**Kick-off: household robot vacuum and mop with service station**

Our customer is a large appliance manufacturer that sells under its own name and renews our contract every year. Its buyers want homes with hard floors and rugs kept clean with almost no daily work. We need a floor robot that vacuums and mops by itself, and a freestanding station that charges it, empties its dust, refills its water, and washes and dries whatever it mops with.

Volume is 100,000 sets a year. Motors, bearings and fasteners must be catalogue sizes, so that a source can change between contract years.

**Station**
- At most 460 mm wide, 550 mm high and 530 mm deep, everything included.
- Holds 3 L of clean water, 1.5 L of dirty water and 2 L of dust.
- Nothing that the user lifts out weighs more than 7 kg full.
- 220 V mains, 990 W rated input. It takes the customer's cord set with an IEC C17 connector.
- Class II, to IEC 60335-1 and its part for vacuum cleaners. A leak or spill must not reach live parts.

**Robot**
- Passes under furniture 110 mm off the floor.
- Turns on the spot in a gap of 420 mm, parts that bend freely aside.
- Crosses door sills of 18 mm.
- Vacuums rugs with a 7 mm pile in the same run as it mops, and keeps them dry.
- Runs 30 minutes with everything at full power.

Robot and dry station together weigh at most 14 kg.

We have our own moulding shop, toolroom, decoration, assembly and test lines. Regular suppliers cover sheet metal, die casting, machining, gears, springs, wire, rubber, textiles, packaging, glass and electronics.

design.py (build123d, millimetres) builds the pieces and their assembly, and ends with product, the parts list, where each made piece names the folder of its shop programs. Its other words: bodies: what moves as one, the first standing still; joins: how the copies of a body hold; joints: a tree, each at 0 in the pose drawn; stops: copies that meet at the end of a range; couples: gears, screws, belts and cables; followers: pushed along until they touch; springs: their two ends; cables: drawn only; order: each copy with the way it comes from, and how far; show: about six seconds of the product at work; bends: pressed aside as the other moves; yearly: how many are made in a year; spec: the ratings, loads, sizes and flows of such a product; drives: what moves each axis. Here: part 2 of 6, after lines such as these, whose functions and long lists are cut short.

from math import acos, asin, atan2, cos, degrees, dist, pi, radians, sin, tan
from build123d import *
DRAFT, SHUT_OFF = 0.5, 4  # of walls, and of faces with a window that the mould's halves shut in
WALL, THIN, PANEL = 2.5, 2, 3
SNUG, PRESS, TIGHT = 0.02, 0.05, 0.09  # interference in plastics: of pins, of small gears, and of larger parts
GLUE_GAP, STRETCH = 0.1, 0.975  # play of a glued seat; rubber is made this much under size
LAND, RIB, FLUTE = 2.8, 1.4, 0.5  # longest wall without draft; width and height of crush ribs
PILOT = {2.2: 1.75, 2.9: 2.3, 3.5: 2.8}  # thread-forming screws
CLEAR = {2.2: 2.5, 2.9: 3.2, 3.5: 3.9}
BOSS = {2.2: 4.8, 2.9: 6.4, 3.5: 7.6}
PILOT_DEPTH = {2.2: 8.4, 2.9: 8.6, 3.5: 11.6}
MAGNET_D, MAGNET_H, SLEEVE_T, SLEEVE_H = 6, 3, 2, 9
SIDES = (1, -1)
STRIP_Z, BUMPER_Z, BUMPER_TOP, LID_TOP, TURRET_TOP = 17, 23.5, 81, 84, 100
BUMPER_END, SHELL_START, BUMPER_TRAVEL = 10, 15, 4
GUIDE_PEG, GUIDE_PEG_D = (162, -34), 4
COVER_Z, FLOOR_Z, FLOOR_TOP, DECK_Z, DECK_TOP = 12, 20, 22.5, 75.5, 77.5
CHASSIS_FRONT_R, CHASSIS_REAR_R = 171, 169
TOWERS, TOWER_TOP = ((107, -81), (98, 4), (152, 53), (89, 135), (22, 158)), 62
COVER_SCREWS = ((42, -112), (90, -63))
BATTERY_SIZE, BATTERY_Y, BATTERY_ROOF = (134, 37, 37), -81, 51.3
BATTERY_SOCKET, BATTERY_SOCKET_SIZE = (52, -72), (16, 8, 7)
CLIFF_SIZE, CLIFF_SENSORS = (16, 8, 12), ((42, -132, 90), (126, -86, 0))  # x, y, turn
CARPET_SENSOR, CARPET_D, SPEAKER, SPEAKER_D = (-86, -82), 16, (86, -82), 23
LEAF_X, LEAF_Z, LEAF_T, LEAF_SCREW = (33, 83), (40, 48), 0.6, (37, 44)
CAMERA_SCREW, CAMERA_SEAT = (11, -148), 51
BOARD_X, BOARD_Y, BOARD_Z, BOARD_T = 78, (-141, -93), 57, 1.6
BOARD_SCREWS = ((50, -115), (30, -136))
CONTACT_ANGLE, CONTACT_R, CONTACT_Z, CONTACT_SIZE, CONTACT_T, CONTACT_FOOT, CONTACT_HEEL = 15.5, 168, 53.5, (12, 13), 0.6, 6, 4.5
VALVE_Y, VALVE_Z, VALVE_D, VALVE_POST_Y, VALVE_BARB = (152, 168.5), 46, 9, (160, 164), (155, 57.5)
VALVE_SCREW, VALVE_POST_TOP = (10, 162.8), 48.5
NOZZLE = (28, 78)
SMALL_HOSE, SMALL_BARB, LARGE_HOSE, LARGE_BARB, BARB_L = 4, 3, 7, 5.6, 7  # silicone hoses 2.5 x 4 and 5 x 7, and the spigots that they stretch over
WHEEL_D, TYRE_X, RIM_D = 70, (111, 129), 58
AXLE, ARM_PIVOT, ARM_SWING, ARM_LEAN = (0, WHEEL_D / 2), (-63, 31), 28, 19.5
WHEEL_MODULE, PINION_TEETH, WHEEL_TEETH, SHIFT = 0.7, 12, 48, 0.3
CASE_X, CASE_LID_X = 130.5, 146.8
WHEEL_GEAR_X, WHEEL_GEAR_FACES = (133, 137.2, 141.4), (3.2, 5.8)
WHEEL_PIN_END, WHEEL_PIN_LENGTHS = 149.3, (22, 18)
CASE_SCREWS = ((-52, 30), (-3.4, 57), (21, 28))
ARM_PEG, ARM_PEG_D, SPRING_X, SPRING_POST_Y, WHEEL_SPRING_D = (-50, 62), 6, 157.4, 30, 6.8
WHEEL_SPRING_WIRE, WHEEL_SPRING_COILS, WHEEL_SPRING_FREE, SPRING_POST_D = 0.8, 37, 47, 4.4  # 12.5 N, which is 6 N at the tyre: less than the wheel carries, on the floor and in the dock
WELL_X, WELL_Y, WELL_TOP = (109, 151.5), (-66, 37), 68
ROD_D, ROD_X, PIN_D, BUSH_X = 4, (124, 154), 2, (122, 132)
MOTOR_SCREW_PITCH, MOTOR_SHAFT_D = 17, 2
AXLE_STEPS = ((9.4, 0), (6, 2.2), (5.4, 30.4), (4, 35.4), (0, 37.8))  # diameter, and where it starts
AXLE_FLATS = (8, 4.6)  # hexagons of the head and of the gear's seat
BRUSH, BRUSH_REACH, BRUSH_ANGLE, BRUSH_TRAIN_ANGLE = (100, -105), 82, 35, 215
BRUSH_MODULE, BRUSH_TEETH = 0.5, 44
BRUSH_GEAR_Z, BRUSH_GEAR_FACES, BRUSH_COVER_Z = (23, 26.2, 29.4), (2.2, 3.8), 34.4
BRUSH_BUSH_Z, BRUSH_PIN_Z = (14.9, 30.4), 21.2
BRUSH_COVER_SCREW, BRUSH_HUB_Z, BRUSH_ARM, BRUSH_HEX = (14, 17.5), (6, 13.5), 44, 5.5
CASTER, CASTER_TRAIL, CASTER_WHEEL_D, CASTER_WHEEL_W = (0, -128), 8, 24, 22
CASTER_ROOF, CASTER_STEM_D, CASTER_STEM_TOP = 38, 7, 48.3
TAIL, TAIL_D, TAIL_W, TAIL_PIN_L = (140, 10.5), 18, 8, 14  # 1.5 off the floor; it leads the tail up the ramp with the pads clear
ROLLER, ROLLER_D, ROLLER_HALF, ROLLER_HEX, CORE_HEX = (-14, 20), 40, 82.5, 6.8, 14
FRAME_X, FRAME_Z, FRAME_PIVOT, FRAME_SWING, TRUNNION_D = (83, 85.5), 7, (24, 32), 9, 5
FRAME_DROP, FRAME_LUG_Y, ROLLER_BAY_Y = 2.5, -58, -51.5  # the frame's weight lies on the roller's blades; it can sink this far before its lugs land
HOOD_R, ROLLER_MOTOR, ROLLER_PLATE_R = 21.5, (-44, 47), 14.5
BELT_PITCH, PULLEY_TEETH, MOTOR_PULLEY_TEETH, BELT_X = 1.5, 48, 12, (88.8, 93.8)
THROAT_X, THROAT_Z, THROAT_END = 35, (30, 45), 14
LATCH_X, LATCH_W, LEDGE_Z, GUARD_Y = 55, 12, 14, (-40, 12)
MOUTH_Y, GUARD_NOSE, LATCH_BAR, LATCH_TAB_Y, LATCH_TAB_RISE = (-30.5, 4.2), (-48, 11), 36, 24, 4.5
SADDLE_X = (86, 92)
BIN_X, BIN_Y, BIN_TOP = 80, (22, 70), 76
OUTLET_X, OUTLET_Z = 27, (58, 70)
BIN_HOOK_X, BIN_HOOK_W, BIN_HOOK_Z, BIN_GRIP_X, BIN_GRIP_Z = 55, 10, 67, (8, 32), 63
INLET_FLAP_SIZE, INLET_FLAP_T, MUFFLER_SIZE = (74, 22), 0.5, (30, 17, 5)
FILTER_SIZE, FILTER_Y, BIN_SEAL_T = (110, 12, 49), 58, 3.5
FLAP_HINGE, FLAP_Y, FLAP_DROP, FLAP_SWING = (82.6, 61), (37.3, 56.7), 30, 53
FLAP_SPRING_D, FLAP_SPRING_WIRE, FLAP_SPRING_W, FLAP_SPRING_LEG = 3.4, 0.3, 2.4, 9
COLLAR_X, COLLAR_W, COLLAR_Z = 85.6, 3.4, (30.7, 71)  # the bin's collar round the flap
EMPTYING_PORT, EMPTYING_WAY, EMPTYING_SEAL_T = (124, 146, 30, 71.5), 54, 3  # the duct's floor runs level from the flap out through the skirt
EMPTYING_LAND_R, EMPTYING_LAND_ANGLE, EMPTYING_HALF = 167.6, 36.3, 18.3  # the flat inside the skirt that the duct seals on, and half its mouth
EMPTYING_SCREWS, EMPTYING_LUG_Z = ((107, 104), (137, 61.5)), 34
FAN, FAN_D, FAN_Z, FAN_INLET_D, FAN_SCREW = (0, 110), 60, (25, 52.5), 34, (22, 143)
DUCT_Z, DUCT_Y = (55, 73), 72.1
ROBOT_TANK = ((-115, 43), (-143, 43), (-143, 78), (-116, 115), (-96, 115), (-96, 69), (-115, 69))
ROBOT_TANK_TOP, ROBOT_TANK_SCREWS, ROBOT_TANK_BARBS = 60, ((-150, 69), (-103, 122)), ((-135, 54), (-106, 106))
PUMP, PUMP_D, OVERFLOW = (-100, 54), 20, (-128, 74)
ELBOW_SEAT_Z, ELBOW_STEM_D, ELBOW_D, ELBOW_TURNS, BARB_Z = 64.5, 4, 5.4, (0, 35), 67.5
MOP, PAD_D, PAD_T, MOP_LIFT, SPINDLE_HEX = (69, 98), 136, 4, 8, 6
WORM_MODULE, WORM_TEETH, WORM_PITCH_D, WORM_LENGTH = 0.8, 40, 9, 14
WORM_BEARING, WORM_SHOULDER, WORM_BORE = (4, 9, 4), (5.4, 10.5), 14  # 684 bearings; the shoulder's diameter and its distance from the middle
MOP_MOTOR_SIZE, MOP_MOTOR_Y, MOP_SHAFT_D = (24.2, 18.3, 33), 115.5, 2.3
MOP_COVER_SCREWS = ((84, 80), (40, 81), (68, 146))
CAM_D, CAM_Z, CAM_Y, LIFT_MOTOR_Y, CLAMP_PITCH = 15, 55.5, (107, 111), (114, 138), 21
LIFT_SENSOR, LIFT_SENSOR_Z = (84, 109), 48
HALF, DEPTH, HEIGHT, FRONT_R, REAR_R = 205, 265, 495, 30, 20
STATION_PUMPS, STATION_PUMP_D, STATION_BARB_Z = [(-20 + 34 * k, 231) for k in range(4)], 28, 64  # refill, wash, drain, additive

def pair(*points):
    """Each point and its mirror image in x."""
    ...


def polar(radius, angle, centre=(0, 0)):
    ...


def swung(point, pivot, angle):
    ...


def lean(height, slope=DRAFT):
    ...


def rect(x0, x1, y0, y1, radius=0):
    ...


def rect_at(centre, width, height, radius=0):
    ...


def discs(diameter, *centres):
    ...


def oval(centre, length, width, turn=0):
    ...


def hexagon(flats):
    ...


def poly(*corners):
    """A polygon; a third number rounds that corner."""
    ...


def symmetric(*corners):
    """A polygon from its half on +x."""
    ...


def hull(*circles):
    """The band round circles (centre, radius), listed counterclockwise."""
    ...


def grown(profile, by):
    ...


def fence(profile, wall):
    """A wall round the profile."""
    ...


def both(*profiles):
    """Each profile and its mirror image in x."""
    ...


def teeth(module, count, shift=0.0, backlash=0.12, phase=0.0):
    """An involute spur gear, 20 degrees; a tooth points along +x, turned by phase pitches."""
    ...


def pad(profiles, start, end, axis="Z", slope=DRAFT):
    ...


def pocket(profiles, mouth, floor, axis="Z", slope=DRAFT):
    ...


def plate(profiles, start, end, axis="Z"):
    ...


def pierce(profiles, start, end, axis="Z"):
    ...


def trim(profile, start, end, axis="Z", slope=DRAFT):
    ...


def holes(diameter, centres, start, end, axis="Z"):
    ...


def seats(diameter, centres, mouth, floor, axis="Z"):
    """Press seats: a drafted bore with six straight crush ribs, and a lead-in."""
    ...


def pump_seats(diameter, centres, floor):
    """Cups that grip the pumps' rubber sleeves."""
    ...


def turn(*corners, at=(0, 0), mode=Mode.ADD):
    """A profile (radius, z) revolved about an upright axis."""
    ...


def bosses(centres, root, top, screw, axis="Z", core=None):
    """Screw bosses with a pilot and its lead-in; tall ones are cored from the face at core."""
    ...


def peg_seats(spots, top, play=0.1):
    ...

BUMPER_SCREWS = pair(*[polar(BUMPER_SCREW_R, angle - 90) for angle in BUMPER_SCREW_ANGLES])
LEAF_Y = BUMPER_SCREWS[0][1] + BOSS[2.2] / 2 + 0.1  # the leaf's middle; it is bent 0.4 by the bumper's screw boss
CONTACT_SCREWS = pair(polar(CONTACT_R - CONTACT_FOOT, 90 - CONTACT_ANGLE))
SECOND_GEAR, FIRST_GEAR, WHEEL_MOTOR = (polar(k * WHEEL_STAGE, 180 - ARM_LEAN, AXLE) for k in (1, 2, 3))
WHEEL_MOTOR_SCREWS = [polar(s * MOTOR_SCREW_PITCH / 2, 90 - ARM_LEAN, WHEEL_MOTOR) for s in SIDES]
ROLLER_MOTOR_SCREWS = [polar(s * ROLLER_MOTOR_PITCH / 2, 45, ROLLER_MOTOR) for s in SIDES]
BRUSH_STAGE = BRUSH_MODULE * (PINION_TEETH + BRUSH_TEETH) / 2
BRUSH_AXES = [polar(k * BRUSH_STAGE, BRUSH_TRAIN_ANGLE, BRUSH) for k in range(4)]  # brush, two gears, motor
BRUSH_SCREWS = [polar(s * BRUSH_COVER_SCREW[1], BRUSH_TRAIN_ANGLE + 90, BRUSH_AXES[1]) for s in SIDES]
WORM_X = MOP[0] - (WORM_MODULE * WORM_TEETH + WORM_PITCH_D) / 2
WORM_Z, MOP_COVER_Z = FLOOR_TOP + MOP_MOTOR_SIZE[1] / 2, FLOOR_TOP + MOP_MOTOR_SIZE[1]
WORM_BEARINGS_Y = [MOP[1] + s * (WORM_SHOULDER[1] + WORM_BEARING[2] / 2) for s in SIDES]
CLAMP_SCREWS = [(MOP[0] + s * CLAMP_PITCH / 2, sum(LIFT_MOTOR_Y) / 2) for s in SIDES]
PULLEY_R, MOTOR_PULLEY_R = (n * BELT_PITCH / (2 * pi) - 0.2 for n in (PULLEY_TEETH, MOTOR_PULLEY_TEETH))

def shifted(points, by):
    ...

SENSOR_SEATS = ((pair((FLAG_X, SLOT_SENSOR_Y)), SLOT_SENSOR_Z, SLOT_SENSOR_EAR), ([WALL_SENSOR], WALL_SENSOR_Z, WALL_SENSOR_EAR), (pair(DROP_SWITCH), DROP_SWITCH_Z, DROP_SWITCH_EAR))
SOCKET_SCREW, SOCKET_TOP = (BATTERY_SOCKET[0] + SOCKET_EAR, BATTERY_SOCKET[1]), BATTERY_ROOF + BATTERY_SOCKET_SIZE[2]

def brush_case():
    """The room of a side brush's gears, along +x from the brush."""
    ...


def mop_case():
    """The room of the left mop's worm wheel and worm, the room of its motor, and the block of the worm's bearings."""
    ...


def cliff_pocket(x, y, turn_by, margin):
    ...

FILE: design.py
def make_chassis():
    towers, brush_room = pair(*TOWERS), Pos(*BRUSH) * Rot(0, 0, BRUSH_TRAIN_ANGLE) * brush_case()
    gear_room, motor_room, bearing_block = mop_case()
    peg_down = swung(ARM_PEG, ARM_PIVOT, -ARM_SWING)
    battery = rect_at((0, BATTERY_Y), BATTERY_SIZE[0] + 1.4, BATTERY_SIZE[1] + 1, 1)
    rear = discs(2 * CHASSIS_REAR_R)
    with BuildPart() as chassis:
        plate((discs(2 * CHASSIS_FRONT_R, (0, BUMPER_TRAVEL)) & rect(-200, 200, -200, SHELL_START - 1)) + (rear & rect(-200, 200, SHELL_START - 1, 200)), FLOOR_Z, FLOOR_TOP)
        pierce([*both(rect(WELL_X[0], WELL_X[1], -47, WELL_Y[1]) + rect(CASE_X - 1, WELL_X[1], WELL_Y[0], 0)), rect(-90, 98, ROLLER_BAY_Y, 16, 2),
                *[oval((x, y + BUMPER_TRAVEL / 2), 8 + BUMPER_TRAVEL, 8, 90) for x, y in BUMPER_SCREWS]], FLOOR_Z, FLOOR_TOP)
        rim = fence(discs(2 * (CHASSIS_FRONT_R - 3), (0, BUMPER_TRAVEL)), WALL) & poly((0, 0), polar(250, -56), polar(250, -37))
        pad(both(rim), FLOOR_TOP, BRUSH_COVER_Z - 0.5)
        pad(discs(GUIDE_PEG_D, *pair(GUIDE_PEG)), FLOOR_Z, STRIP_Z)

        # wheel wells: rod lugs, the notch that stops the arm both ways, and the spring's post
        well = rect(WELL_X[0] - WALL, WELL_X[1] + WALL, WELL_Y[0] - 2, WELL_Y[1] + WALL) - rect(*WELL_X, -80, WELL_Y[1]) - rect(100, 120, -80, -34)
        pad(both(well), FLOOR_TOP, WELL_TOP)
        pocket(both(rect(WELL_X[1] - 1, WELL_X[1] + 4, ARM_PEG[0] - ARM_PEG_D / 2 - 0.08, peg_down[0] + 6)), WELL_TOP, peg_down[1] - ARM_PEG_D / 2)
        pad(both(rect(ROD_X[0] - 0.3, CASE_X - 2.8, ARM_PIVOT[0] - 6, ARM_PIVOT[0] + 6)), FLOOR_TOP, ARM_PIVOT[1] + 5.5)
        for side in SIDES:
            holes(ROD_D - SNUG, [ARM_PIVOT], side * (ROD_X[0] - 1), side * (ROD_X[1] + 1), "X")
        pad(both(rect(WELL_X[1] + 1, SPRING_X, SPRING_POST_Y - 1.6, SPRING_POST_Y + 1.6), oval((SPRING_X, SPRING_POST_Y - 6), 20, 3.2, 90)), FLOOR_TOP, ARM_PEG[1] - 3.6)
        pad(discs(SPRING_POST_D + 2 * lean(ARM_PEG[1] - FLOOR_TOP), *pair((SPRING_X, SPRING_POST_Y))), FLOOR_TOP, ARM_PEG[1] + 5)

        # battery well and caster dome open downward
        pad(grown(battery, 2.2), FLOOR_TOP, BATTERY_ROOF + 2.2)
        pad(discs(52, CASTER) + rect_at((0, CASTER[1] + 24), 22, 6), FLOOR_TOP, CASTER_ROOF + WALL)
        pad(discs(12, CASTER), CASTER_ROOF + WALL, CASTER_STEM_TOP - 0.3)
        bosses(pair(CAMERA_SCREW), FLOOR_TOP, CAMERA_SEAT, 2.9)
        bosses([SOCKET_SCREW], BATTERY_ROOF + 2.2, SOCKET_TOP, 2.2)
        pocket(battery, FLOOR_Z, BATTERY_ROOF)
        pocket(discs(48, CASTER), FLOOR_Z, CASTER_ROOF)
        pocket(discs(CASTER_STEM_D + 0.35, CASTER), CASTER_ROOF, CASTER_STEM_TOP, slope=0.7)
        pierce(grown(rect_at(BATTERY_SOCKET, *BATTERY_SOCKET_SIZE[:2]), GLUE_GAP / 2), BATTERY_ROOF, BATTERY_ROOF + 3)

        # side brush gearboxes
        pad(both(fence(brush_room, 1.8)), FLOOR_TOP, BRUSH_COVER_Z)
        ties = [rect(BRUSH_COVER_SCREW[0] - 2.8, BRUSH_COVER_SCREW[0] + 2.8, *span) for span in ((13, 22), (-13, -BRUSH_COVER_SCREW[1]))]
        pad(both(*[Pos(*BRUSH) * Rot(0, 0, BRUSH_TRAIN_ANGLE) * tie for tie in ties]), FLOOR_TOP, BRUSH_COVER_Z - 0.5)
        bosses(pair(*BRUSH_SCREWS), FLOOR_TOP, BRUSH_COVER_Z, 2.9)
        pad(discs(14.8, *pair(BRUSH)), FLOOR_Z, BRUSH_HUB_Z[1] + 0.3, slope=1)
        plate(discs(4.6, *pair(BRUSH_AXES[1])), FLOOR_TOP, BRUSH_GEAR_Z[0] - 0.1)
        pad(discs(4.6, *pair(BRUSH_AXES[2])), FLOOR_TOP, BRUSH_GEAR_Z[1] - 0.1)
        seats(10 - TIGHT, pair(BRUSH), FLOOR_TOP, BRUSH_BUSH_Z[0])  # sintered bush 7 x 10 x 8
        holes(7.8, pair(BRUSH), COVER_Z, BRUSH_BUSH_Z[0])
        holes(PIN_D - SNUG, pair(*BRUSH_AXES[1:3]), BRUSH_PIN_Z, BRUSH_GEAR_Z[1])

        # mop gearboxes; the seats take 6802 bearings
        pad(both(grown(gear_room, THIN) + grown(motor_room, THIN) + bearing_block + hull((MOP_COVER_SCREWS[0], 2.7), (MOP, 2.7))), FLOOR_TOP, MOP_COVER_Z)
        pocket(both(gear_room, grown(motor_room, lean(MOP_MOTOR_SIZE[1]))), MOP_COVER_Z, FLOOR_TOP)
        pocket(both(rect(WORM_X - 3.5, WORM_X + 3.5, WORM_BEARINGS_Y[1], MOP_MOTOR_Y + 1), rect_at((WORM_X, MOP_MOTOR_Y + MOP_MOTOR_SIZE[2] + 1), 6.6, 4)), MOP_COVER_Z, WORM_Z - 3.4)
        pocket(both(*[rect_at((WORM_X, y), WORM_BEARING[1] + 0.2, WORM_BEARING[2] + 0.3) for y in WORM_BEARINGS_Y]), MOP_COVER_Z, WORM_Z - WORM_BEARING[1] / 2)  # 684 bearings
        pocket(both(*[rect_at((WORM_X, y), *WORM_BEARING[1:]) for y in WORM_BEARINGS_Y]), FLOOR_Z, WORM_Z - WORM_BEARING[1] / 2 - THIN)  # cores under their seats
        pad(discs(28.6, *pair(MOP)), FLOOR_TOP, FLOOR_TOP + 5, slope=1.5)
        seats(24 - TIGHT, pair(MOP), FLOOR_TOP + 5, FLOOR_TOP)
        holes(21, pair(MOP), FLOOR_Z, FLOOR_TOP)
        bosses(pair(*MOP_COVER_SCREWS), FLOOR_TOP, MOP_COVER_Z, 2.9, core=FLOOR_Z)
        pad(discs(SMALL_BARB + 0.2, *pair(NOZZLE)), FLOOR_TOP, FLOOR_TOP + BARB_L)
        pocket(discs(1.5, *pair(NOZZLE)), FLOOR_Z, FLOOR_TOP + BARB_L)

        # saddles of the roller frame, bin well, seats of emptying duct and fan
        pad(both(rect(SADDLE_X[0], SADDLE_X[1] - 1.5, FRAME_PIVOT[0] - 5.5, FRAME_PIVOT[0] + 6.6)), FLOOR_TOP, FRAME_PIVOT[1] + TRUNNION_D / 2)
        for side in SIDES:
            pierce(oval((FRAME_PIVOT[0], FRAME_PIVOT[1] + 5), TRUNNION_D + 10.2, TRUNNION_D + 0.3, 90), side * (SADDLE_X[0] - 0.2), side * SADDLE_X[1], "X")
        pad(both(rect(THROAT_X + 10, BIN_X - 2, BIN_Y[0] - 2.2, BIN_Y[0] + 0.1)), FLOOR_TOP, 40)
        pad([rect(-BIN_X - 2.3, BIN_X + 2.3, BIN_Y[1] - 0.1, BIN_Y[1] + 2.3), rect(-BIN_X - 2.3, -BIN_X + 0.1, 30, BIN_Y[1] + 1)], FLOOR_TOP, DUCT_Z[0] - 1)
        pad(rect(BIN_X - 0.1, BIN_X + 2.3, FLAP_Y[1] + COLLAR_W + 2, BIN_Y[1] + 1), FLOOR_TOP, DUCT_Z[0] - 1)
        pocket(emptying_plan(THIN + 0.9), WELL_TOP, COLLAR_Z[0] - 4)
        bosses(EMPTYING_SCREWS, FLOOR_TOP, EMPTYING_LUG_Z, 2.9)
        pad(fence(discs(FAN_D + 1, FAN), THIN) - rect(-16, 16, FAN[1], 200), FLOOR_TOP, 40)
        bosses(pair(FAN_SCREW), FLOOR_TOP, DUCT_Z[0], 2.9, core=FLOOR_Z)

        # water tank, pump, refill valve and charge contacts
        bosses(ROBOT_TANK_SCREWS, FLOOR_TOP, ROBOT_TANK_TOP, 2.9, core=FLOOR_Z)
        pump_seats(PUMP_D, [PUMP], FLOOR_TOP)
        holes(5, [OVERFLOW], FLOOR_Z, FLOOR_TOP)
        pad(grown(rect(-8, 8, *VALVE_POST_Y), lean(VALVE_Z - FLOOR_TOP) - 0.1), FLOOR_TOP, VALVE_POST_TOP)
        bosses(pair(VALVE_SCREW), FLOOR_TOP, VALVE_POST_TOP, 2.2)
        pierce(oval((0, VALVE_Z + 10), VALVE_D + GLUE_GAP + 20, VALVE_D + GLUE_GAP, 90), VALVE_POST_Y[0] - 1, VALVE_POST_Y[1] + 1, "Y")
        bosses(CONTACT_SCREWS, FLOOR_TOP, CONTACT_Z, 2.9, core=FLOOR_Z)

        # cheeks of the tail roller, between the pads
        with BuildPart():
            pad(both(rect(TAIL_W / 2 + 0.3, TAIL_PIN_L / 2 + 0.1, TAIL[0] - 20, TAIL[0] + 20)), FLOOR_Z, 0)
            trim(poly((TAIL[0] - 12, FLOOR_Z), (TAIL[0] - 3, TAIL[1] - 4.5, 4), (TAIL[0] + 4, TAIL[1] - 4.5, 4), (TAIL[0] + 8, FLOOR_Z)), -HALF, HALF, "X", 0)
            holes(3 - PRESS, [TAIL], -HALF, HALF, "X")

        # seats of sensors, speaker and bumper leaves
        pad(both(*[cliff_pocket(*c, 1.8) for c in CLIFF_SENSORS]), FLOOR_TOP, FLOOR_TOP + 3)
        pierce(both(*[cliff_pocket(*c, -TIGHT / 2) for c in CLIFF_SENSORS]), FLOOR_TOP + 3, FLOOR_TOP)
        pad([discs(CARPET_D + 3.6, CARPET_SENSOR), discs(SPEAKER_D + 3.6, SPEAKER)], FLOOR_TOP, FLOOR_TOP + 3)
        pierce([discs(CARPET_D + GLUE_GAP, CARPET_SENSOR), discs(SPEAKER_D + GLUE_GAP, SPEAKER)], FLOOR_TOP + 3, FLOOR_TOP)
        pierce([*both(*[cliff_pocket(*c, -1) for c in CLIFF_SENSORS]), discs(CARPET_D - 2, CARPET_SENSOR), discs(SPEAKER_D - 3, SPEAKER)], FLOOR_Z, FLOOR_TOP)
        for spots, top, ear in SENSOR_SEATS:
            pad([*[rect(x - 1, x + 1, y, y + ear) for x, y in spots], discs(6.4, *spots)], FLOOR_TOP, top)
            bosses(shifted(spots, (0, ear)), FLOOR_TOP, top, 2.2)
            peg_seats(spots, top)
        pad(both(rect_at((LEAF_SCREW[0], LEAF_Y + 2.5), 5, 8.4)), FLOOR_TOP, LEAF_Z[1])
        pierce(both(rect_at((LEAF_SCREW[0], LEAF_Y + LEAF_T / 2 - 2), 6, 4)), *LEAF_Z)
        holes(PILOT[2.2], pair(LEAF_SCREW), LEAF_Y, LEAF_Y + 7, "Y")

        # screw towers for the shell, and bosses for board and bottom cover
        pad(discs(11, *towers), FLOOR_TOP, TOWER_TOP)
        pocket(discs(7.2, *towers), FLOOR_Z, TOWER_TOP - WALL)
        holes(CLEAR[2.9], towers, TOWER_TOP - WALL, TOWER_TOP)
        bosses(pair(*BOARD_SCREWS), FLOOR_TOP, BOARD_Z, 2.9, core=FLOOR_Z)
        pad(discs(BOSS[2.9], *pair(*COVER_SCREWS)), FLOOR_TOP, FLOOR_Z + PILOT_DEPTH[2.9] + 1.5)
        pocket(discs(PILOT[2.9] + 0.08, *pair(*COVER_SCREWS)), FLOOR_Z, FLOOR_Z + PILOT_DEPTH[2.9], slope=0.7)
    return chassis.part


# ================================================================ robot: drive wheels
def arm_outline():
    return hull((ARM_PIVOT, 6.5), (AXLE, 20.3), (CASE_SCREWS[2], 4.2), (AXLE, 20.3), (CASE_SCREWS[1], 4.2), (FIRST_GEAR, 20.3), (WHEEL_MOTOR, 14.5))


def make_left_wheel_case():
    floor = CASE_X + THIN
    with BuildPart() as case:
        pad(arm_outline(), CASE_LID_X, CASE_X, "X", 1)
        pocket(grown(arm_outline(), -THIN), CASE_LID_X, floor, "X", 1)
        bosses(CASE_SCREWS, floor, CASE_LID_X, 2.2, "X")
        pad(discs(9.6, ARM_PIVOT), floor, CASE_LID_X, "X")
        plate(discs(9, ARM_PIVOT), CASE_X, CASE_X - 2.6, "X")
        pad(discs(13.8, AXLE), CASE_X, BUSH_X[0], "X", 1)
        plate(discs(5, FIRST_GEAR), floor, WHEEL_GEAR_X[0] - 0.1, "X")
        pad(discs(5, SECOND_GEAR), floor, WHEEL_GEAR_X[1] - 0.1, "X")
        seats(9 - TIGHT, [AXLE], *BUSH_X, "X")  # sintered bush 6 x 9 x 10
        pad(discs(6.4, FIRST_GEAR), CASE_X, WHEEL_PIN_END - WHEEL_PIN_LENGTHS[0] - 1.2, "X", 1.5)
        for gear, length in zip((FIRST_GEAR, SECOND_GEAR), WHEEL_PIN_LENGTHS):  # the cover carries their other ends
            holes(PIN_D - SNUG, [gear], WHEEL_PIN_END - length, WHEEL_GEAR_X[1], "X")
        pierce([discs(7.5, AXLE), discs(6.5, WHEEL_MOTOR), discs(3.2, *WHEEL_MOTOR_SCREWS)], CASE_X, WHEEL_GEAR_X[1], "X")
        pocket(discs(ROD_D + 0.5, ARM_PIVOT), CASE_LID_X, CASE_X - 2.6, "X")
    return case.part


def make_right_wheel_case():
    return mirror(make_left_wheel_case(), Plane.YZ)


def make_left_wheel_cover():
    face = CASE_LID_X + THIN
    with BuildPart() as cover:
        plate(arm_outline(), CASE_LID_X, face, "X")
        pad(discs(5, FIRST_GEAR), CASE_LID_X, WHEEL_GEAR_X[0] + sum(WHEEL_GEAR_FACES) + 0.2, "X")
        plate([discs(5, SECOND_GEAR), discs(8, AXLE)], CASE_LID_X, CASE_LID_X - 0.4, "X")
        plate(discs(9, ARM_PIVOT), face, WELL_X[1] - 0.2, "X")
        pad(discs(ARM_PEG_D + 0.06, ARM_PEG), face, SPRING_X + 3, "X")
        pocket(discs(2.8, ARM_PEG), CASE_LID_X, SPRING_X + 1, "X")
        plate(discs(5, FIRST_GEAR, SECOND_GEAR), face, WHEEL_PIN_END + 1.2, "X")
        holes(PIN_D + 0.1, [FIRST_GEAR, SECOND_GEAR], WHEEL_GEAR_X[2], WHEEL_PIN_END + 0.2, "X")
        pierce([discs(AXLE_STEPS[3][0] + 0.25, AXLE), discs(ROD_D + 0.2, ARM_PIVOT), discs(CLEAR[2.2], *CASE_SCREWS)], WHEEL_GEAR_X[2], WELL_X[1], "X")
    return cover.part


def make_right_wheel_cover():
    return mirror(make_left_wheel_cover(), Plane.YZ)


def cluster_gear(module, count, faces):
    """A wheel and a pinion in one, running on a steel pin."""
    with BuildPart() as gear:
        plate(teeth(module, count, -SHIFT), 0, faces[0])
        plate(teeth(module, PINION_TEETH, SHIFT, phase=0.5), faces[0], sum(faces))
        holes(PIN_D + 0.15, [(0, 0)], 0, sum(faces))
        if faces[0] > PANEL:
            pierce(discs(module * (count - 9)) - discs(10), 0, faces[0] - THIN)
    return gear.part


def pinion(module, face):
    with BuildPart() as gear:
        plate(teeth(module, PINION_TEETH, SHIFT, phase=0.5), 0, face)
        holes(MOTOR_SHAFT_D - PRESS, [(0, 0)], 0, face)
    return gear.part


def make_wheel_gear():
    return cluster_gear(WHEEL_MODULE, WHEEL_TEETH, WHEEL_GEAR_FACES)


def make_wheel_pinion():
    return pinion(WHEEL_MODULE, 4)

def make_axle_gear():
    face = 4.8
    with BuildPart() as gear:
        plate(teeth(WHEEL_MODULE, WHEEL_TEETH, -SHIFT), 0, face)
        pierce(discs(27) - discs(10), face, 2.4)
        pierce(hexagon(AXLE_FLATS[1] - TIGHT), 0, face)
    return gear.part


def axle_profile():
    """(radius, z) from the head to the tip; the steps are coned for heading."""
    (head, z0), (journal, z1), (gear, z2), (tip, z3), (_, z4) = AXLE_STEPS
    return [(0, z0), (head / 2 - 0.3, z0), (head / 2, z0 + 0.3), (head / 2, z1), (journal / 2, z1), (journal / 2, z2 - 0.9), (gear / 2, z2),
            (gear / 2, z3 - 0.9), (tip / 2, z3), (tip / 2, z4 - 0.3), (tip / 2 - 0.3, z4), (0, z4)]


def make_axle():
    with BuildPart() as axle:
        turn(*axle_profile())
        for flats, (_, start), (_, end) in zip(AXLE_FLATS, AXLE_STEPS[::2], AXLE_STEPS[1::2]):
            pierce(discs(12) - hexagon(flats), start, end)
    return axle.part


def rim_outline(less=0.0):
    """The rim with the six keys that drive the tyre."""
    return discs(RIM_D - less) + [Rot(0, 0, 60 * k) * rect(RIM_D / 2 - 1.5, RIM_D / 2 + 1.2, -1.5, 1.5) for k in range(6)]


def make_wheel_hub():
    width = TYRE_X[1] - TYRE_X[0]
    with BuildPart() as hub:
        pad(rim_outline(), 0, width)
        pocket(discs(RIM_D - 4.2), width, THIN, slope=1)
        boss = BUSH_X[0] - TYRE_X[0] - 0.2
        pad(discs(12.4), THIN, boss, slope=1)
        pad([Rot(0, 0, 60 * k + 30) * rect(5, RIM_D / 2 - 1.5, -0.8, 0.8) for k in range(6)], THIN, 9, slope=1)
        seats(AXLE_STEPS[1][0] - TIGHT, [(0, 0)], boss, AXLE_STEPS[1][1])
        pierce(hexagon(AXLE_FLATS[0] + 0.1), 0, AXLE_STEPS[1][1])
    return hub.part


def make_tyre():
    width, lugs = TYRE_X[1] - TYRE_X[0], 20
    with BuildPart() as tyre:
        plate(discs(WHEEL_D), 0, width)
        for start, end, phase in ((0, width / 2, 0), (width, width / 2, 0.5)):
            pierce([Rot(0, 0, (k + phase) * 360 / lugs) * rect(WHEEL_D / 2 - 2.2, WHEEL_D / 2 + 1, -2, 2) for k in range(lugs)], start, end)
        pocket(rim_outline(RIM_D * (1 - STRETCH)), 0, width)
    return tyre.part


WHEEL_SPRING_Y = (ARM_PEG[0] + ARM_PEG_D / 2, SPRING_POST_Y - SPRING_POST_D / 2 - 0.05)  # its hooks go round peg and post


def coil_spring(outer, wire, length):
    with BuildPart() as spring:
        plate(discs(outer) - discs(outer - 2 * wire), 0, length)
    return spring.part


def make_wheel_spring():
    return coil_spring(WHEEL_SPRING_D, WHEEL_SPRING_WIRE, WHEEL_SPRING_Y[1] - WHEEL_SPRING_Y[0])


# ================================================================ robot: side brushes and caster
def make_brush_gear():
    return cluster_gear(BRUSH_MODULE, BRUSH_TEETH, BRUSH_GEAR_FACES)


def make_brush_pinion():
    return pinion(BRUSH_MODULE, 3.4)


def make_brush_shaft():
    foot, tip = BRUSH_GEAR_Z[0], BRUSH_HUB_Z[0] + 4.6  # the brush seats on the shoulder, and leaves room for the gate on the hexagon's end
    with BuildPart() as shaft:
        plate(teeth(BRUSH_MODULE, BRUSH_TEETH, -SHIFT), foot, foot + 3)
        pad(discs(4.04), foot + 3, BRUSH_COVER_Z + 1.5)
        pad(discs(6.96), foot, BRUSH_HUB_Z[1])
        plate(hexagon(BRUSH_HEX), BRUSH_HUB_Z[1], tip)
        holes(PILOT[2.2], [(0, 0)], tip, tip + 9)
        pocket(discs(2.3), BRUSH_COVER_Z + 1.5, tip + 10.5, slope=0.7)
    return shaft.part


def make_brush_cover():
    motor, screws = (3 * BRUSH_STAGE, 0), [(BRUSH_COVER_SCREW[0], s * BRUSH_COVER_SCREW[1]) for s in SIDES]
    with BuildPart() as cover:
        plate(grown(brush_case(), 1.8) + oval((BRUSH_COVER_SCREW[0], 0), 2 * BRUSH_COVER_SCREW[1] + 7, 7, 90), 0, THIN)
        for k in (1, 2):
            pad(discs(4.6, (k * BRUSH_STAGE, 0)), 0, BRUSH_GEAR_Z[k - 1] + sum(BRUSH_GEAR_FACES) + 0.2 - BRUSH_COVER_Z)
        bush = BRUSH_BUSH_Z[1] - BRUSH_COVER_Z
        pad(discs(11.2), 0, bush, slope=1.5)
        seats(7 - TIGHT, [(0, 0)], bush, bush + 5)  # sintered bush 4 x 7 x 5
        holes(PIN_D + 0.1, [(k * BRUSH_STAGE, 0) for k in (1, 2)], -6, THIN - 1)
        pierce([discs(4.8), discs(6.5, motor), discs(CLEAR[2.9], *screws),
                discs(2.2, *[(motor[0], s * MOTOR_SCREW_PITCH / 2) for s in SIDES])], -6, THIN)
    return cover.part


TUFT_ROOT = (BRUSH_ARM - 5, 5.7, 7.5)  # where the tuft starts in the arm, and its height there


def make_side_brush():
    low, top = BRUSH_HUB_Z
    with BuildPart() as brush:
        turn((0, top), (12.8, top, 1), (13, low + 2), (11, low), (0, low))
        plate(poly((10, low + 2), (28, low + 2), (BRUSH_ARM, 3.6), (BRUSH_ARM, 8.3), (28, 11.3), (10, 11.3)), -3.2, 3.2, "Y")
        pocket(discs(21) - discs(10), top, low + 2.4)
        pierce(Rot(0, 0, 30) * hexagon(BRUSH_HEX + 0.15), top, low + 4)
        holes(4.6, [(0, 0)], low, low + 2)
        holes(CLEAR[2.2], [(0, 0)], low, top)
        pierce(rect(-2, 2, *TUFT_ROOT[1:]), TUFT_ROOT[0], BRUSH_ARM, "X")
    return brush.part


def make_bristle_tuft():
    start, low, top = TUFT_ROOT
    with BuildPart() as tuft:
        plate(poly((start, low), (BRUSH_ARM + 1, low), (60, 1.2, 30), (BRUSH_REACH, 0.1), (BRUSH_REACH, 2.6), (60, 3.7, 30), (BRUSH_ARM + 1, top), (start, top)), -5, 5, "Y")
        root = 2 - GLUE_GAP / 2
        trim(poly((start, -root), (BRUSH_ARM + 1, -root), (BRUSH_REACH, -4.5), (BRUSH_REACH, 4.5), (BRUSH_ARM + 1, root), (start, root)), 0, 10, slope=0)
    return tuft.part


CASTER_AXLE = (-CASTER_TRAIL, CASTER_WHEEL_D / 2)


def make_caster_fork():
    top, cheek = CASTER_ROOF - 1, CASTER_WHEEL_W / 2 + 0.4
    with BuildPart() as fork:
        turn((0, top), (22.8, top, 6), (23, 19), (21, 19), (20.8, top - WALL, 4), (0, top - WALL))
        pad(both(rect(cheek - 0.1, cheek + 2.9, -14, 6)), top - WALL, CASTER_AXLE[1] - 4)
        plate(discs(12), top, CASTER_ROOF)
        pad(discs(CASTER_STEM_D + 0.1), CASTER_ROOF, CASTER_STEM_TOP)
        holes(PILOT[2.9], [(0, 0)], CASTER_STEM_TOP, CASTER_STEM_TOP - 9.8)
        holes(3 - PRESS, [CASTER_AXLE], -16, 16, "X")
    return fork.part


def make_caster_wheel():
    half, radius = CASTER_WHEEL_W / 2, CASTER_WHEEL_D / 2
    with BuildPart() as wheel:
        with BuildSketch(Plane.XZ):
            with BuildLine():
                ThreePointArc((radius - 3, -half), (radius, 0), (radius - 3, half))
                Polyline((radius - 3, half), (1.72, half), (1.6, 0), (1.72, -half), (radius - 3, -half))
            make_face()
        revolve(axis=Axis.Z)
        for side in SIDES:
            pocket(discs(15) - discs(7), side * half, side * 1.2, slope=1)
    return wheel.part


def make_tail_roller():
    half, radius = TAIL_W / 2, TAIL_D / 2
    with BuildPart() as roller:
        turn((1.6, 0), (1.7, -half), (radius - 0.2, -half, 1), (radius, 0), (radius - 0.2, half, 1), (1.7, half))
        for side in SIDES:
            pocket(discs(TAIL_D - 4.6) - discs(7.4), side * half, side * 1.1, slope=1)
    return roller.part


# ================================================================ robot: roller
def hood(radius, foot):
    y, z = ROLLER
    return hull(((y, z), radius), ((y, -200), radius + lean(z + 200, 1))) & rect(-100, 100, foot, 100)


def between_cheeks():
    return symmetric((FRAME_X[0], 0), (FRAME_X[0], FLOOR_TOP), (FRAME_X[0] + lean(70, 0.6), FLOOR_TOP + 70))


def make_roller_frame():
    (y, z), (inner, outer) = ROLLER, FRAME_X
    toe, heel = (swung((along, FLOOR_TOP), FRAME_PIVOT, -FRAME_DROP) for along in (FRAME_LUG_Y, y))
    cheek = hood(HOOD_R + THIN, FRAME_Z) + hull((FRAME_PIVOT, 4.5), ((y + 15, z + 10), 7)) + poly(toe, heel, (heel[0], toe[1] + 5), (toe[0], toe[1] + 5))
    with BuildPart() as frame:
        plate(cheek + hull((ROLLER_MOTOR, ROLLER_PLATE_R), ((y - 12, z + 13), 10)) + rect(-54, ROLLER_MOTOR[0] + 10, toe[1] + 1, ROLLER_MOTOR[1] - 5), inner, outer, "X")
        plate(cheek, -inner, -outer, "X")
        lands = sorted(screw[0] + way * 2.4 for screw in ROLLER_MOTOR_SCREWS for way in SIDES)  # the motor bears on two lands without draft
        for start, end in ((-70, lands[0]), lands[1:3], (lands[3], 40)):
            pierce(between_cheeks(), start, end, "Y")
        plate(hood(HOOD_R + THIN, FRAME_Z), -outer, outer, "X")
        pad(rect(-THROAT_X - THIN, THROAT_X + THIN, THROAT_Z[0] - THIN, THROAT_Z[1] + THIN, 5), y, THROAT_END, "Y", 0)
        pad([rect(s * LATCH_X - LATCH_W, s * LATCH_X + LATCH_W, *GUARD_Y) for s in SIDES], FRAME_Z, LEDGE_Z)
        with BuildPart(mode=Mode.SUBTRACT):
            plate(hood(HOOD_R, 0), -outer, outer, "X")
            trim(rect(-inner - 0.4, inner + 0.4, -60, 40), 0, 45)
        pocket(rect(-THROAT_X, THROAT_X, *THROAT_Z, 3), THROAT_END, y + 2, "Y", 0.7)
        for side in SIDES:
            pad(discs(TRUNNION_D, FRAME_PIVOT), side * outer, side * SADDLE_X[1], "X")
        plate(discs(20.6, ROLLER), outer, inner + 5.5, "X")
        seats(16 - TIGHT, [ROLLER], inner + 5.5, inner, "X")  # 688 bearing
        pierce([discs(10.2, ROLLER_MOTOR), discs(2.8, *ROLLER_MOTOR_SCREWS)], inner - 0.5, outer, "X")
        pierce(rect(y - 6.1, y + 6.1, 0, z + 6.1), -inner + 1, -outer, "X")
    return frame.part


def make_roller_guard():
    (front, rear), low = GUARD_Y, FRAME_Z - THIN
    with BuildPart() as guard:
        (nose_y, nose_z), ends = GUARD_NOSE, (-FRAME_X[1] - 3, BELT_X[1] + 3)
        plate(poly((ends[0], front - 0.3), (ends[1], front - 0.3), (ends[1], rear + 3, 3), (ends[0], rear + 3, 3)), low, FRAME_Z)
        plate(poly((front - 0.3, low), (nose_y, nose_z), (nose_y, nose_z + 2.4), (front - 0.3, low + 2.4)), *ends, "X")  # a sill lifts the frame by this nose
        pierce(rect(-FRAME_X[0] - 0.3, FRAME_X[0] + 0.3, *MOUTH_Y, 1), low, FRAME_Z)
        # The rear latches stand on torsion bars: a finger pulls the tabs down, the barbs swing clear, and the guard unhooks at the front.
        with BuildPart():  # the tabs rise, so that they clear the crest of the station's ramp
            plate(poly((rear + 3, low), (LATCH_TAB_Y, low + LATCH_TAB_RISE), (LATCH_TAB_Y, FRAME_Z + LATCH_TAB_RISE), (rear + 3, FRAME_Z)), -FRAME_X[0], FRAME_X[0], "X")
            trim(both(rect(LATCH_X - 8, LATCH_X + 8, rear, LATCH_TAB_Y, 2)), low, LEDGE_Z, slope=0)
        pierce(both(rect_at((LATCH_X, rear - 0.85), LATCH_BAR, 2.3)), low, FRAME_Z)
        pad([rect(-FRAME_X[1] - 2, -FRAME_X[1] - 0.2, ROLLER[0] - 20, ROLLER[0] - 10), rect(BELT_X[1] + 1.5, BELT_X[1] + 3, front + 4, rear - 4),
             rect(FRAME_X[1] + 0.2, FRAME_X[1] + 2, front + 2, front + 8)], FRAME_Z, LEDGE_Z)
        pad(rect(-FRAME_X[1], -FRAME_X[0] - 0.5, ROLLER[0] - 5, ROLLER[0] + 5), FRAME_Z, ROLLER[1] - 6.1)  # holds the end cap up
        for edge, way in ((front, -1), (rear, 1)):
            latch = poly(*[(edge + way * u, v) for u, v in ((0.3, FRAME_Z), (1.6, FRAME_Z), (1.2, LEDGE_Z + 2.5), (0.4, LEDGE_Z + 2.5), (-0.6, LEDGE_Z + 0.6), (-0.6, LEDGE_Z + 0.1), (0.1, LEDGE_Z + 0.1))])
            with BuildPart():
                plate(latch, -FRAME_X[0], FRAME_X[0], "X")
                trim(both(rect_at((LATCH_X, edge), LATCH_W, 8)), FRAME_Z, LEDGE_Z + 3, slope=1)
            pierce(both(rect(LATCH_X - LATCH_W / 2, LATCH_X + LATCH_W / 2, edge + way * 0.3, edge - way * 2)), low, FRAME_Z)
    return guard.part


def squeegee_points():
    """A lip that trails on the floor behind the roller; its jaws go over the rear edge of the guard's mouth."""
    edge, low = MOUTH_Y[1], FRAME_Z - THIN
    return [(edge + u, v) for u, v in ((-1, FRAME_Z + 0.9), (-1, low - 0.8), (0.8, 0), (1.6, 0), (0.4, low - 1), (4, low - 1), (4, low), (0, low), (0, FRAME_Z), (2.8, FRAME_Z), (2.8, FRAME_Z + 0.9))]


SQUEEGEE_HALF = FRAME_X[0] - 1


def make_squeegee():
    with BuildPart() as lip:
        plate(poly(*squeegee_points()), -SQUEEGEE_HALF, SQUEEGEE_HALF)
    return lip.part


def hexagon_points(flats):
    return [polar(flats / 2 / cos(radians(30)), 60 * k) for k in range(6)]


def sleeve_points():
    """Six swept-back blades on a round back."""
    blade = ((9.5, -22), (9.5, -7), (ROLLER_D / 2, 10), (ROLLER_D / 2, 14), (9.5, 8), (9.5, 23))
    return [polar(r, 60 * k + a) for k in range(6) for r, a in blade]


def make_roller_core():
    with BuildPart() as core:
        plate(hexagon(CORE_HEX) - hexagon(ROLLER_HEX + 0.2), -ROLLER_HALF + 1.5, ROLLER_HALF)
    return core.part


def make_roller_sleeve():
    with BuildPart() as sleeve:
        plate(poly(*sleeve_points()) - hexagon(CORE_HEX * STRETCH), -ROLLER_HALF + 1.5, ROLLER_HALF)
    return sleeve.part


def make_roller_stub():
    with BuildPart() as stub:
        plate(discs(13), 0, 1.5)
        plate(hexagon(ROLLER_HEX + 0.2 + TIGHT), 0, -8)
        plate(discs(4), 1.5, 8)
        pocket(discs(3.4), -8, 0)
    return stub.part


def make_roller_cap():
    with BuildPart() as cap:
        plate(rect(-6, 6, -6, 6, 1), 0, 3)
        plate(rect(-8, 8, -6, 8, 2), 3, 5.5)
        holes(7 - TIGHT, [(0, 0)], 0, 5.5)  # sintered bush 4 x 7 x 5
    return cap.part


def make_roller_pulley():
    face = BELT_X[1] - BELT_X[0] + 0.3
    with BuildPart() as pulley:
        plate(discs(2 * PULLEY_R) - discs(0.9, *[polar(PULLEY_R - 0.1, 360 / PULLEY_TEETH * k) for k in range(PULLEY_TEETH)]), 0, face)
        plate(discs(2 * PULLEY_R + 2), face, face + 1)
        plate(discs(10), 0, -0.2)
        plate(discs(8 + TIGHT), -0.2, -0.2 - LAND)  # 688 bearing
        pad(discs(7.8), -0.2 - LAND, -6, slope=1)
        plate(hexagon(ROLLER_HEX), -6, -8.5)
        pad(hexagon(ROLLER_HEX), -8.5, -12, slope=12)  # crowned, so that the roller tilts out of its frame
        pocket(discs(17) - discs(9), face + 1, THIN)
        pocket(discs(3.6), face + 1, -10)
    return pulley.part


BELLOWS_END = BIN_Y[0] + 0.7
BELLOWS_FOLD = (THROAT_END + 1 + BELLOWS_END) / 2


def make_bellows():
    outside = rect(-THROAT_X - THIN, THROAT_X + THIN, THROAT_Z[0] - THIN, THROAT_Z[1] + THIN, 5)
    with BuildPart() as bellows:
        plate(grown(outside, 1.4) - grown(outside, -0.5), THROAT_END - 3, THROAT_END + 1, "Y")
        for end in (THROAT_END + 1, BELLOWS_END):
            pad(grown(outside, 4.2), BELLOWS_FOLD, end, "Y", 38)
            pocket(grown(outside, 3), BELLOWS_FOLD, end, "Y", 38)
    return bellows.part


# ================================================================ robot: bin, fan and water
def bin_plan(inset=0.0):
    return rect(-BIN_X + inset, BIN_X - inset, BIN_Y[0] + inset, BIN_Y[1] - inset, 4 - inset)


def bin_windows():
    """Inlet, outlet and emptying port."""
    return (rect(-THROAT_X, THROAT_X, THROAT_Z[0] + 1, THROAT_Z[1] + 1, 3), rect(-OUTLET_X, OUTLET_X, *OUTLET_Z, 3),
            rect(FLAP_Y[0] + 1.7, FLAP_Y[1] - 1.7, FLAP_HINGE[1] - FLAP_DROP + 2, FLAP_HINGE[1] - 4, 2))


def collar_window():
    return rect(FLAP_Y[0] - 0.3, FLAP_Y[1] + 0.3, *COLLAR_Z)


def make_bin():
    inlet, outlet, port = bin_windows()
    half, front, back = FILTER_SIZE[0] / 2, FILTER_Y - FILTER_SIZE[1] / 2, FILTER_Y + FILTER_SIZE[1] / 2
    with BuildPart() as tub:
        pad(bin_plan(), BIN_TOP, FLOOR_TOP)
        pocket(bin_plan(THIN), BIN_TOP, FLOOR_TOP + THIN)
        pad(both(rect(half - 4, half + 2.2, front - 2.2, BIN_Y[1] - 1.5) - rect(0, half, front, back) - rect(0, half, back + 2.2, BIN_Y[1])), FLOOR_TOP + THIN, FLOOR_TOP + THIN + FILTER_SIZE[2])
        with BuildPart():  # the collar carries the flap's pin, and meets the seal of the emptying duct
            pad(rect(BIN_X - 1.5, COLLAR_X + 1, FLAP_Y[0] - 0.2 - COLLAR_W, FLAP_Y[1] + 0.2 + COLLAR_W), BIN_TOP, COLLAR_Z[0] - 3)
            split(bisect_by=Plane.YZ.offset(COLLAR_X), keep=Keep.BOTTOM)
            pocket(collar_window(), COLLAR_X, BIN_X - 2, "X")
            pocket(rect(BIN_X + 0.1, COLLAR_X - THIN, *FLAP_Y), BIN_TOP, COLLAR_Z[1] + 2.5)
        pad(both(*[rect_at((BIN_HOOK_X, y), BIN_HOOK_W, 2) for y in BIN_Y]), BIN_TOP, BIN_HOOK_Z)  # lugs for the lid's hooks
        holes(PIN_D - SNUG, [FLAP_HINGE], FLAP_Y[0] - 5, FLAP_Y[1] + 5, "Y")
        pierce(inlet, BIN_Y[0], BIN_Y[0] + 4, "Y")
        pierce(outlet, BIN_Y[1], BIN_Y[1] - 3, "Y")
        pierce(port, BIN_X, BIN_X - 4, "X")
    return tub.part


def bin_seal_window():
    return rect(-BIN_X + 4.6, BIN_X - 4.6, BIN_Y[0] + 4.6, FILTER_Y - FILTER_SIZE[1] / 2 - 3, 2)


def make_bin_seal():
    """Squeezed by 1 against the bin's walls, and on to the filter and its rails."""
    with BuildPart() as seal:
        plate(bin_plan(1) - bin_seal_window(), 0, BIN_SEAL_T)
    return seal.part


def make_bin_lid():
    top, window = BIN_TOP + THIN, bin_seal_window().bounding_box()
    wells = both(rect(*BIN_GRIP_X, window.min.Y + 2.1, window.max.Y - 2.1, 2))
    with BuildPart() as lid:
        plate(bin_plan() + rect(BIN_X - 5, BIN_X + 6.5, FLAP_Y[0] - 4.5, FLAP_Y[1] + 4.5) + both(rect_at((BIN_HOOK_X, sum(BIN_Y) / 2), BIN_HOOK_W + 4, BIN_Y[1] - BIN_Y[0] + 5.4, 0.5)), BIN_TOP, top)
        plate(bin_seal_window() - grown(bin_seal_window(), -1.4), BIN_TOP, BIN_TOP - LAND)
        pad([grown(well, 1.8) for well in wells], BIN_TOP, BIN_GRIP_Z - THIN, slope=1)  # finger and thumb pinch the bar between these wells
        pocket(wells, top, BIN_GRIP_Z, slope=1)
        for edge, way in zip(BIN_Y, (-1, 1)):  # the hooks carry the bin; their tips are lifted with a fingernail
            hook = poly(*[(edge + way * u, v) for u, v in ((1.3, BIN_TOP), (2.7, BIN_TOP), (2.55, BIN_HOOK_Z - 4), (1.6, BIN_HOOK_Z - 4), (0.35, BIN_HOOK_Z - 0.7), (0.35, BIN_HOOK_Z - 0.1), (1.15, BIN_HOOK_Z - 0.1))])
            with BuildPart():
                plate(hook, -BIN_X, BIN_X, "X")
                trim(both(rect_at((BIN_HOOK_X, edge), BIN_HOOK_W, 8)), BIN_TOP, BIN_HOOK_Z - 5, slope=1)
            pierce(both(rect(BIN_HOOK_X - BIN_HOOK_W / 2, BIN_HOOK_X + BIN_HOOK_W / 2, edge + way * 1.3, edge - way * 0.5)), BIN_TOP, top)
    return lid.part


def make_inlet_flap():
    """Glued along its top edge inside the bin: the air lifts it, and it falls shut behind the dirt."""
    with BuildPart() as flap:
        plate(rect(-INLET_FLAP_SIZE[0] / 2, INLET_FLAP_SIZE[0] / 2, 0, INLET_FLAP_SIZE[1], 2), 0, INLET_FLAP_T)
    return flap.part


def make_flap():
    x, z = FLAP_HINGE
    with BuildPart() as flap:
        plate(discs(5, FLAP_HINGE) + poly((x, z), (x - 2.5, z), (x - 2.5, z - 3), (BIN_X - lean(BIN_TOP - z + 4), z - 4),
                                          (BIN_X - lean(BIN_TOP - z + FLAP_DROP), z - FLAP_DROP), (x, z - FLAP_DROP)), *FLAP_Y, "Y")
        holes(PIN_D + 0.2, [FLAP_HINGE], *FLAP_Y, "Y")
        pierce(rect_at((sum(FLAP_Y) / 2, z), FLAP_SPRING_W + 0.6, 6), x - 3, x + 3, "X")
    return flap.part


EMPTYING_ENDS = (COLLAR_X + 0.7 * EMPTYING_SEAL_T, EMPTYING_LAND_R - 0.7 * EMPTYING_SEAL_T)  # each seal is squeezed by 30%
EMPTYING_MOUTH = Rot(0, 0, EMPTYING_LAND_ANGLE) * Pos(EMPTYING_ENDS[1], 0, FLOOR_Z) * Rot(0, -DRAFT, 0)  # it leans with the skirt, and faces along x


def emptying_plan(wall, past=0):
    """The passage from the bin's flap to the skirt, with a wall round it; its corner stops the open flap."""
    (start, end), front, rear = EMPTYING_ENDS, FLAP_Y[0] - 0.5, FLAP_Y[1] + 0.5
    corner = FLAP_HINGE[0] + FLAP_DROP * sin(radians(FLAP_SWING)) - 0.4
    near, far = (polar(side * EMPTYING_HALF, EMPTYING_LAND_ANGLE - 90, polar(end, EMPTYING_LAND_ANGLE)) for side in SIDES)
    beyond = [tuple(b + (b - a) * 0.15 for a, b in zip(*line)) for line in (((corner, front), near), ((start, rear), far), (far, (start, rear)))]
    passage = poly((beyond[2][0], front), (corner, front), *beyond)
    return (grown(passage, wall) if wall else passage) & emptying_span(past)


def emptying_span(past=0):
    """All between the duct's two ends, or this far past them."""
    start, end = EMPTYING_ENDS
    return rect(start - past, 200, 0, 200) & Rot(0, 0, EMPTYING_LAND_ANGLE) * rect(0, end + past, -100, 100)


def emptying_body(wall, past=0):
    """That plan as a solid, turned to lie along x; it widens toward the skirt."""
    low, top = COLLAR_Z[0] - 0.1 - wall, COLLAR_Z[1] - 0.1 + wall
    with BuildPart(mode=Mode.PRIVATE) as body:
        plate(Rot(0, 0, -EMPTYING_WAY) * emptying_plan(wall, past), 0, BIN_TOP)
        trim(poly((70, low), (170, low - lean(100)), (170, top + lean(100)), (70, top)), -100, 100, "Y", 0)
    return body.part


def emptying_screws():
    return [swung(point, (0, 0), -EMPTYING_WAY) for point in EMPTYING_SCREWS]


def make_emptying_duct():
    low, screws = EMPTYING_LUG_Z, emptying_screws()
    middle = sum(y for _, y in screws) / 2
    with BuildPart() as duct:
        add(emptying_body(THIN))
        for (x, y), side in zip(screws, SIDES):
            with BuildPart():  # a lug, drafted along the duct
                near, far = (lean(end - x - 3, 0.6) for end in (120, 170))
                plate(poly((x - 4.5, y + side * 3.5, 3), (170, y + side * 4.5), (170, middle), (x - 4.5, middle)) & Rot(0, 0, -EMPTYING_WAY) * emptying_span(), low - 1, low + PANEL)
                trim(poly((120, low - near), (170, low - far), (170, low + THIN + far), (120, low + THIN + near)), -100, 100, "Y", 0)
        holes(CLEAR[2.9], screws, low - 1, low + PANEL)
        add(emptying_body(0, 1), mode=Mode.SUBTRACT)
        split(bisect_by=Plane(Rot(0, 0, -EMPTYING_WAY) * EMPTYING_MOUTH * Rot(0, 90, 0)), keep=Keep.BOTTOM)
    return duct.part


def foam_frame(width, height):
    with BuildPart() as seal:
        plate(rect_at((0, 0), width + 6, height + 6, 2) - rect_at((0, 0), width, height, 1), 0, EMPTYING_SEAL_T)
    return seal.part


def make_collar_seal():
    return foam_frame(FLAP_Y[1] - FLAP_Y[0] + 1, COLLAR_Z[1] - COLLAR_Z[0] + 0.7)


def make_skirt_seal():
    return foam_frame(2 * EMPTYING_HALF + 0.4, COLLAR_Z[1] - COLLAR_Z[0] + 1.7)


def duct_plan(inset):
    half = OUTLET_X + 4 - inset
    return hull(((0, FAN[1]), half - lean(FAN[1], 1)), ((0, 0), half)) & rect(-50, 50, DUCT_Y - 5 * bool(inset), 200)


def make_fan_duct():
    low, top = DUCT_Z
    with BuildPart() as duct:
        plate(duct_plan(0), low, top)
        trim(poly((DUCT_Y, low), (160, low), (160, top - lean(90, 1.2)), (DUCT_Y, top)), -50, 50, "X", 0)
        with BuildPart():  # lugs, drafted along the duct
            root, tip = FAN[1] + 10, FAN_SCREW[1] + 4
            plate(both(poly((FAN_SCREW[0] - 8, root), (FAN_SCREW[0] + 4.5, root), (FAN_SCREW[0] + 4, tip, 2), (FAN_SCREW[0] - 7.5, tip, 2))), low, low + 3)
            trim(poly((root, low), (tip, low), *[(y, low + THIN + lean(FAN_SCREW[1] - 2.75 - y, 0.6)) for y in (tip, root)]), -50, 50, "X", 0)
        with BuildPart(mode=Mode.SUBTRACT):
            plate(duct_plan(THIN), low, top)
            trim(poly((60, low + 1.6), (160, low + 1.6 + lean(100)), (160, top - THIN - lean(90, 1.2)), (60, top - THIN + lean(10, 1.2))), -50, 50, "X", 0)
        pierce([discs(FAN_INLET_D, FAN), discs(CLEAR[2.9], *pair(FAN_SCREW))], low, low + 3.5)
    return duct.part


FAN_RING_T = 3.5


def make_fan_ring():
    with BuildPart() as ring:
        plate(discs(FAN_D - 6) - discs(FAN_INLET_D + 2), 0, FAN_RING_T)
    return ring.part


def make_outlet_seal():
    with BuildPart() as seal:
        plate(rect_at((0, 0), 2 * OUTLET_X + 6, DUCT_Z[1] - DUCT_Z[0], 2) - rect_at((0, 0), 2 * OUTLET_X, OUTLET_Z[1] - OUTLET_Z[0], 2), 0, 3)
    return seal.part


def make_muffler():
    """Takes the fan's jet 11 behind its mouth, which leaves twice the mouth's area open round it."""
    width, height, thickness = MUFFLER_SIZE
    with BuildPart() as foam:
        plate(rect(-width / 2, width / 2, 0, height, 1), 0, thickness)
    return foam.part


def robot_tank_plan():
    return poly(*[(x, y, 4) for x, y in ROBOT_TANK])


def make_robot_tank():
    with BuildPart() as tank:
        pad(robot_tank_plan(), ROBOT_TANK_TOP, FLOOR_TOP)
        pocket(grown(robot_tank_plan(), -1.8), ROBOT_TANK_TOP, FLOOR_TOP + 1.8)
        pad(discs(7.4, OVERFLOW), FLOOR_TOP + 1.8, ROBOT_TANK_TOP - 3)  # standpipe: lets air in and out, and overflows into the station's tray
        pocket(discs(4.4, OVERFLOW), FLOOR_TOP, ROBOT_TANK_TOP - 3)
    return tank.part


def make_robot_tank_lid():
    top = ROBOT_TANK_TOP + THIN
    with BuildPart() as lid:
        plate(robot_tank_plan() + [hull((p, 4), ((p[0] * 0.93, p[1] * 0.93), 5)) for p in ROBOT_TANK_SCREWS], ROBOT_TANK_TOP, top)
        plate(grown(robot_tank_plan(), -1.9) - grown(robot_tank_plan(), -3.2), ROBOT_TANK_TOP, ROBOT_TANK_TOP - 2)
        plate(discs(ELBOW_STEM_D + 3.6, *ROBOT_TANK_BARBS), top, ELBOW_SEAT_Z)
        pad(discs(5, ROBOT_TANK_BARBS[0]), ROBOT_TANK_TOP, FLOOR_TOP + 5)  # dip tube
        pocket(discs(2.8, ROBOT_TANK_BARBS[0]), FLOOR_TOP + 5, ROBOT_TANK_TOP)
        pierce([discs(2, *ROBOT_TANK_BARBS), discs(CLEAR[2.9], *ROBOT_TANK_SCREWS)], ROBOT_TANK_TOP, ELBOW_SEAT_Z)
        holes(ELBOW_STEM_D - TIGHT, ROBOT_TANK_BARBS, ELBOW_SEAT_Z, ROBOT_TANK_TOP + 1.4)
        pocket(discs(ELBOW_STEM_D + 0.6, *ROBOT_TANK_BARBS), ELBOW_SEAT_Z, ELBOW_SEAT_Z - 0.4, slope=45)
    return lid.part


def pump_sleeve(diameter):
    with BuildPart() as sleeve:
        plate(discs(diameter + 2 * SLEEVE_T + 0.3) - discs(diameter * STRETCH), 0, SLEEVE_H)
    return sleeve.part


def make_water_pump_sleeve():
    return pump_sleeve(PUMP_D)


def make_station_pump_sleeve():
    return pump_sleeve(STATION_PUMP_D)


def make_charge_contact():
    (width, height), t = CONTACT_SIZE, CONTACT_T
    with BuildPart() as contact:
        plate(poly((-CONTACT_HEEL, 0), (CONTACT_FOOT, 0, 2 * t), (CONTACT_FOOT, height), (CONTACT_FOOT - t, height), (CONTACT_FOOT - t, t, t), (-CONTACT_HEEL, t)), -width / 2, width / 2, "X")
        holes(CLEAR[2.9], [(0, 0)], 0, t)
    return contact.part

# ================================================================ robot: mops
def make_left_mop_cover():
    (gear_room, motor_room, bearing_block), low, top = mop_case(), MOP_COVER_Z, MOP_COVER_Z + 2.2
    cradle = rect(MOP[0] - 6.1, MOP[0] + 6.1, LIFT_MOTOR_Y[0] - 0.1, LIFT_MOTOR_Y[1] + 0.1)
    lugs = [hull((p, 3.8), (q, 5)) for p, q in zip(MOP_COVER_SCREWS, ((78, 87), (46, 91), (60, 142)))] + [hull((LIFT_SENSOR, 4.5), ((78, 104), 6))]
    with BuildPart() as cover:
        plate(grown(gear_room, THIN) + grown(motor_room, THIN) + bearing_block + lugs + grown(cradle, 2) + rect_at((MOP[0], CLAMP_SCREWS[0][1]), CLAMP_PITCH + 6, 8, 3), low, top)
        pad(discs(28.6, MOP), low, low - 5, slope=1.5)
        seats(24 - TIGHT, [MOP], low - 5, low)  # 6802 bearing
        pad([rect_at((WORM_X, y), 7, 2.2) for y in WORM_BEARINGS_Y], low, WORM_Z + WORM_BEARING[1] / 2)  # keep the worm's bearings down
        pierce([discs(21, MOP), discs(CLEAR[2.9], *MOP_COVER_SCREWS)], low, top)
        pad(grown(cradle, 1.7) + rect_at((MOP[0], CLAMP_SCREWS[0][1]), CLAMP_PITCH, 4.2) - cradle, top, CAM_Z - 2.2)
        pad([rect_at((MOP[0], y), 13, 1.8) for y in (LIFT_MOTOR_Y[0] + 4, LIFT_MOTOR_Y[1] - 4)], top, CAM_Z - 5)
        bosses(CLAMP_SCREWS, top, CAM_Z + 5, 2.2)
        pad(discs(6.4, LIFT_SENSOR), top, LIFT_SENSOR_Z)
        peg_seats([LIFT_SENSOR], LIFT_SENSOR_Z, -PRESS)
    return cover.part


def make_right_mop_cover():
    return mirror(make_left_mop_cover(), Plane.YZ)


def make_lift_clamp():
    with BuildPart() as clamp:
        plate(rect_at((0, 0), CLAMP_PITCH + 6, 12, 3), 0, THIN)
        holes(CLEAR[2.2], pair((CLAMP_PITCH / 2, 0)), 0, THIN)
    return clamp.part


WORM_LEAD, WORM_ROOT_GAP, WORM_FACE = pi * WORM_MODULE, 0.55, 4
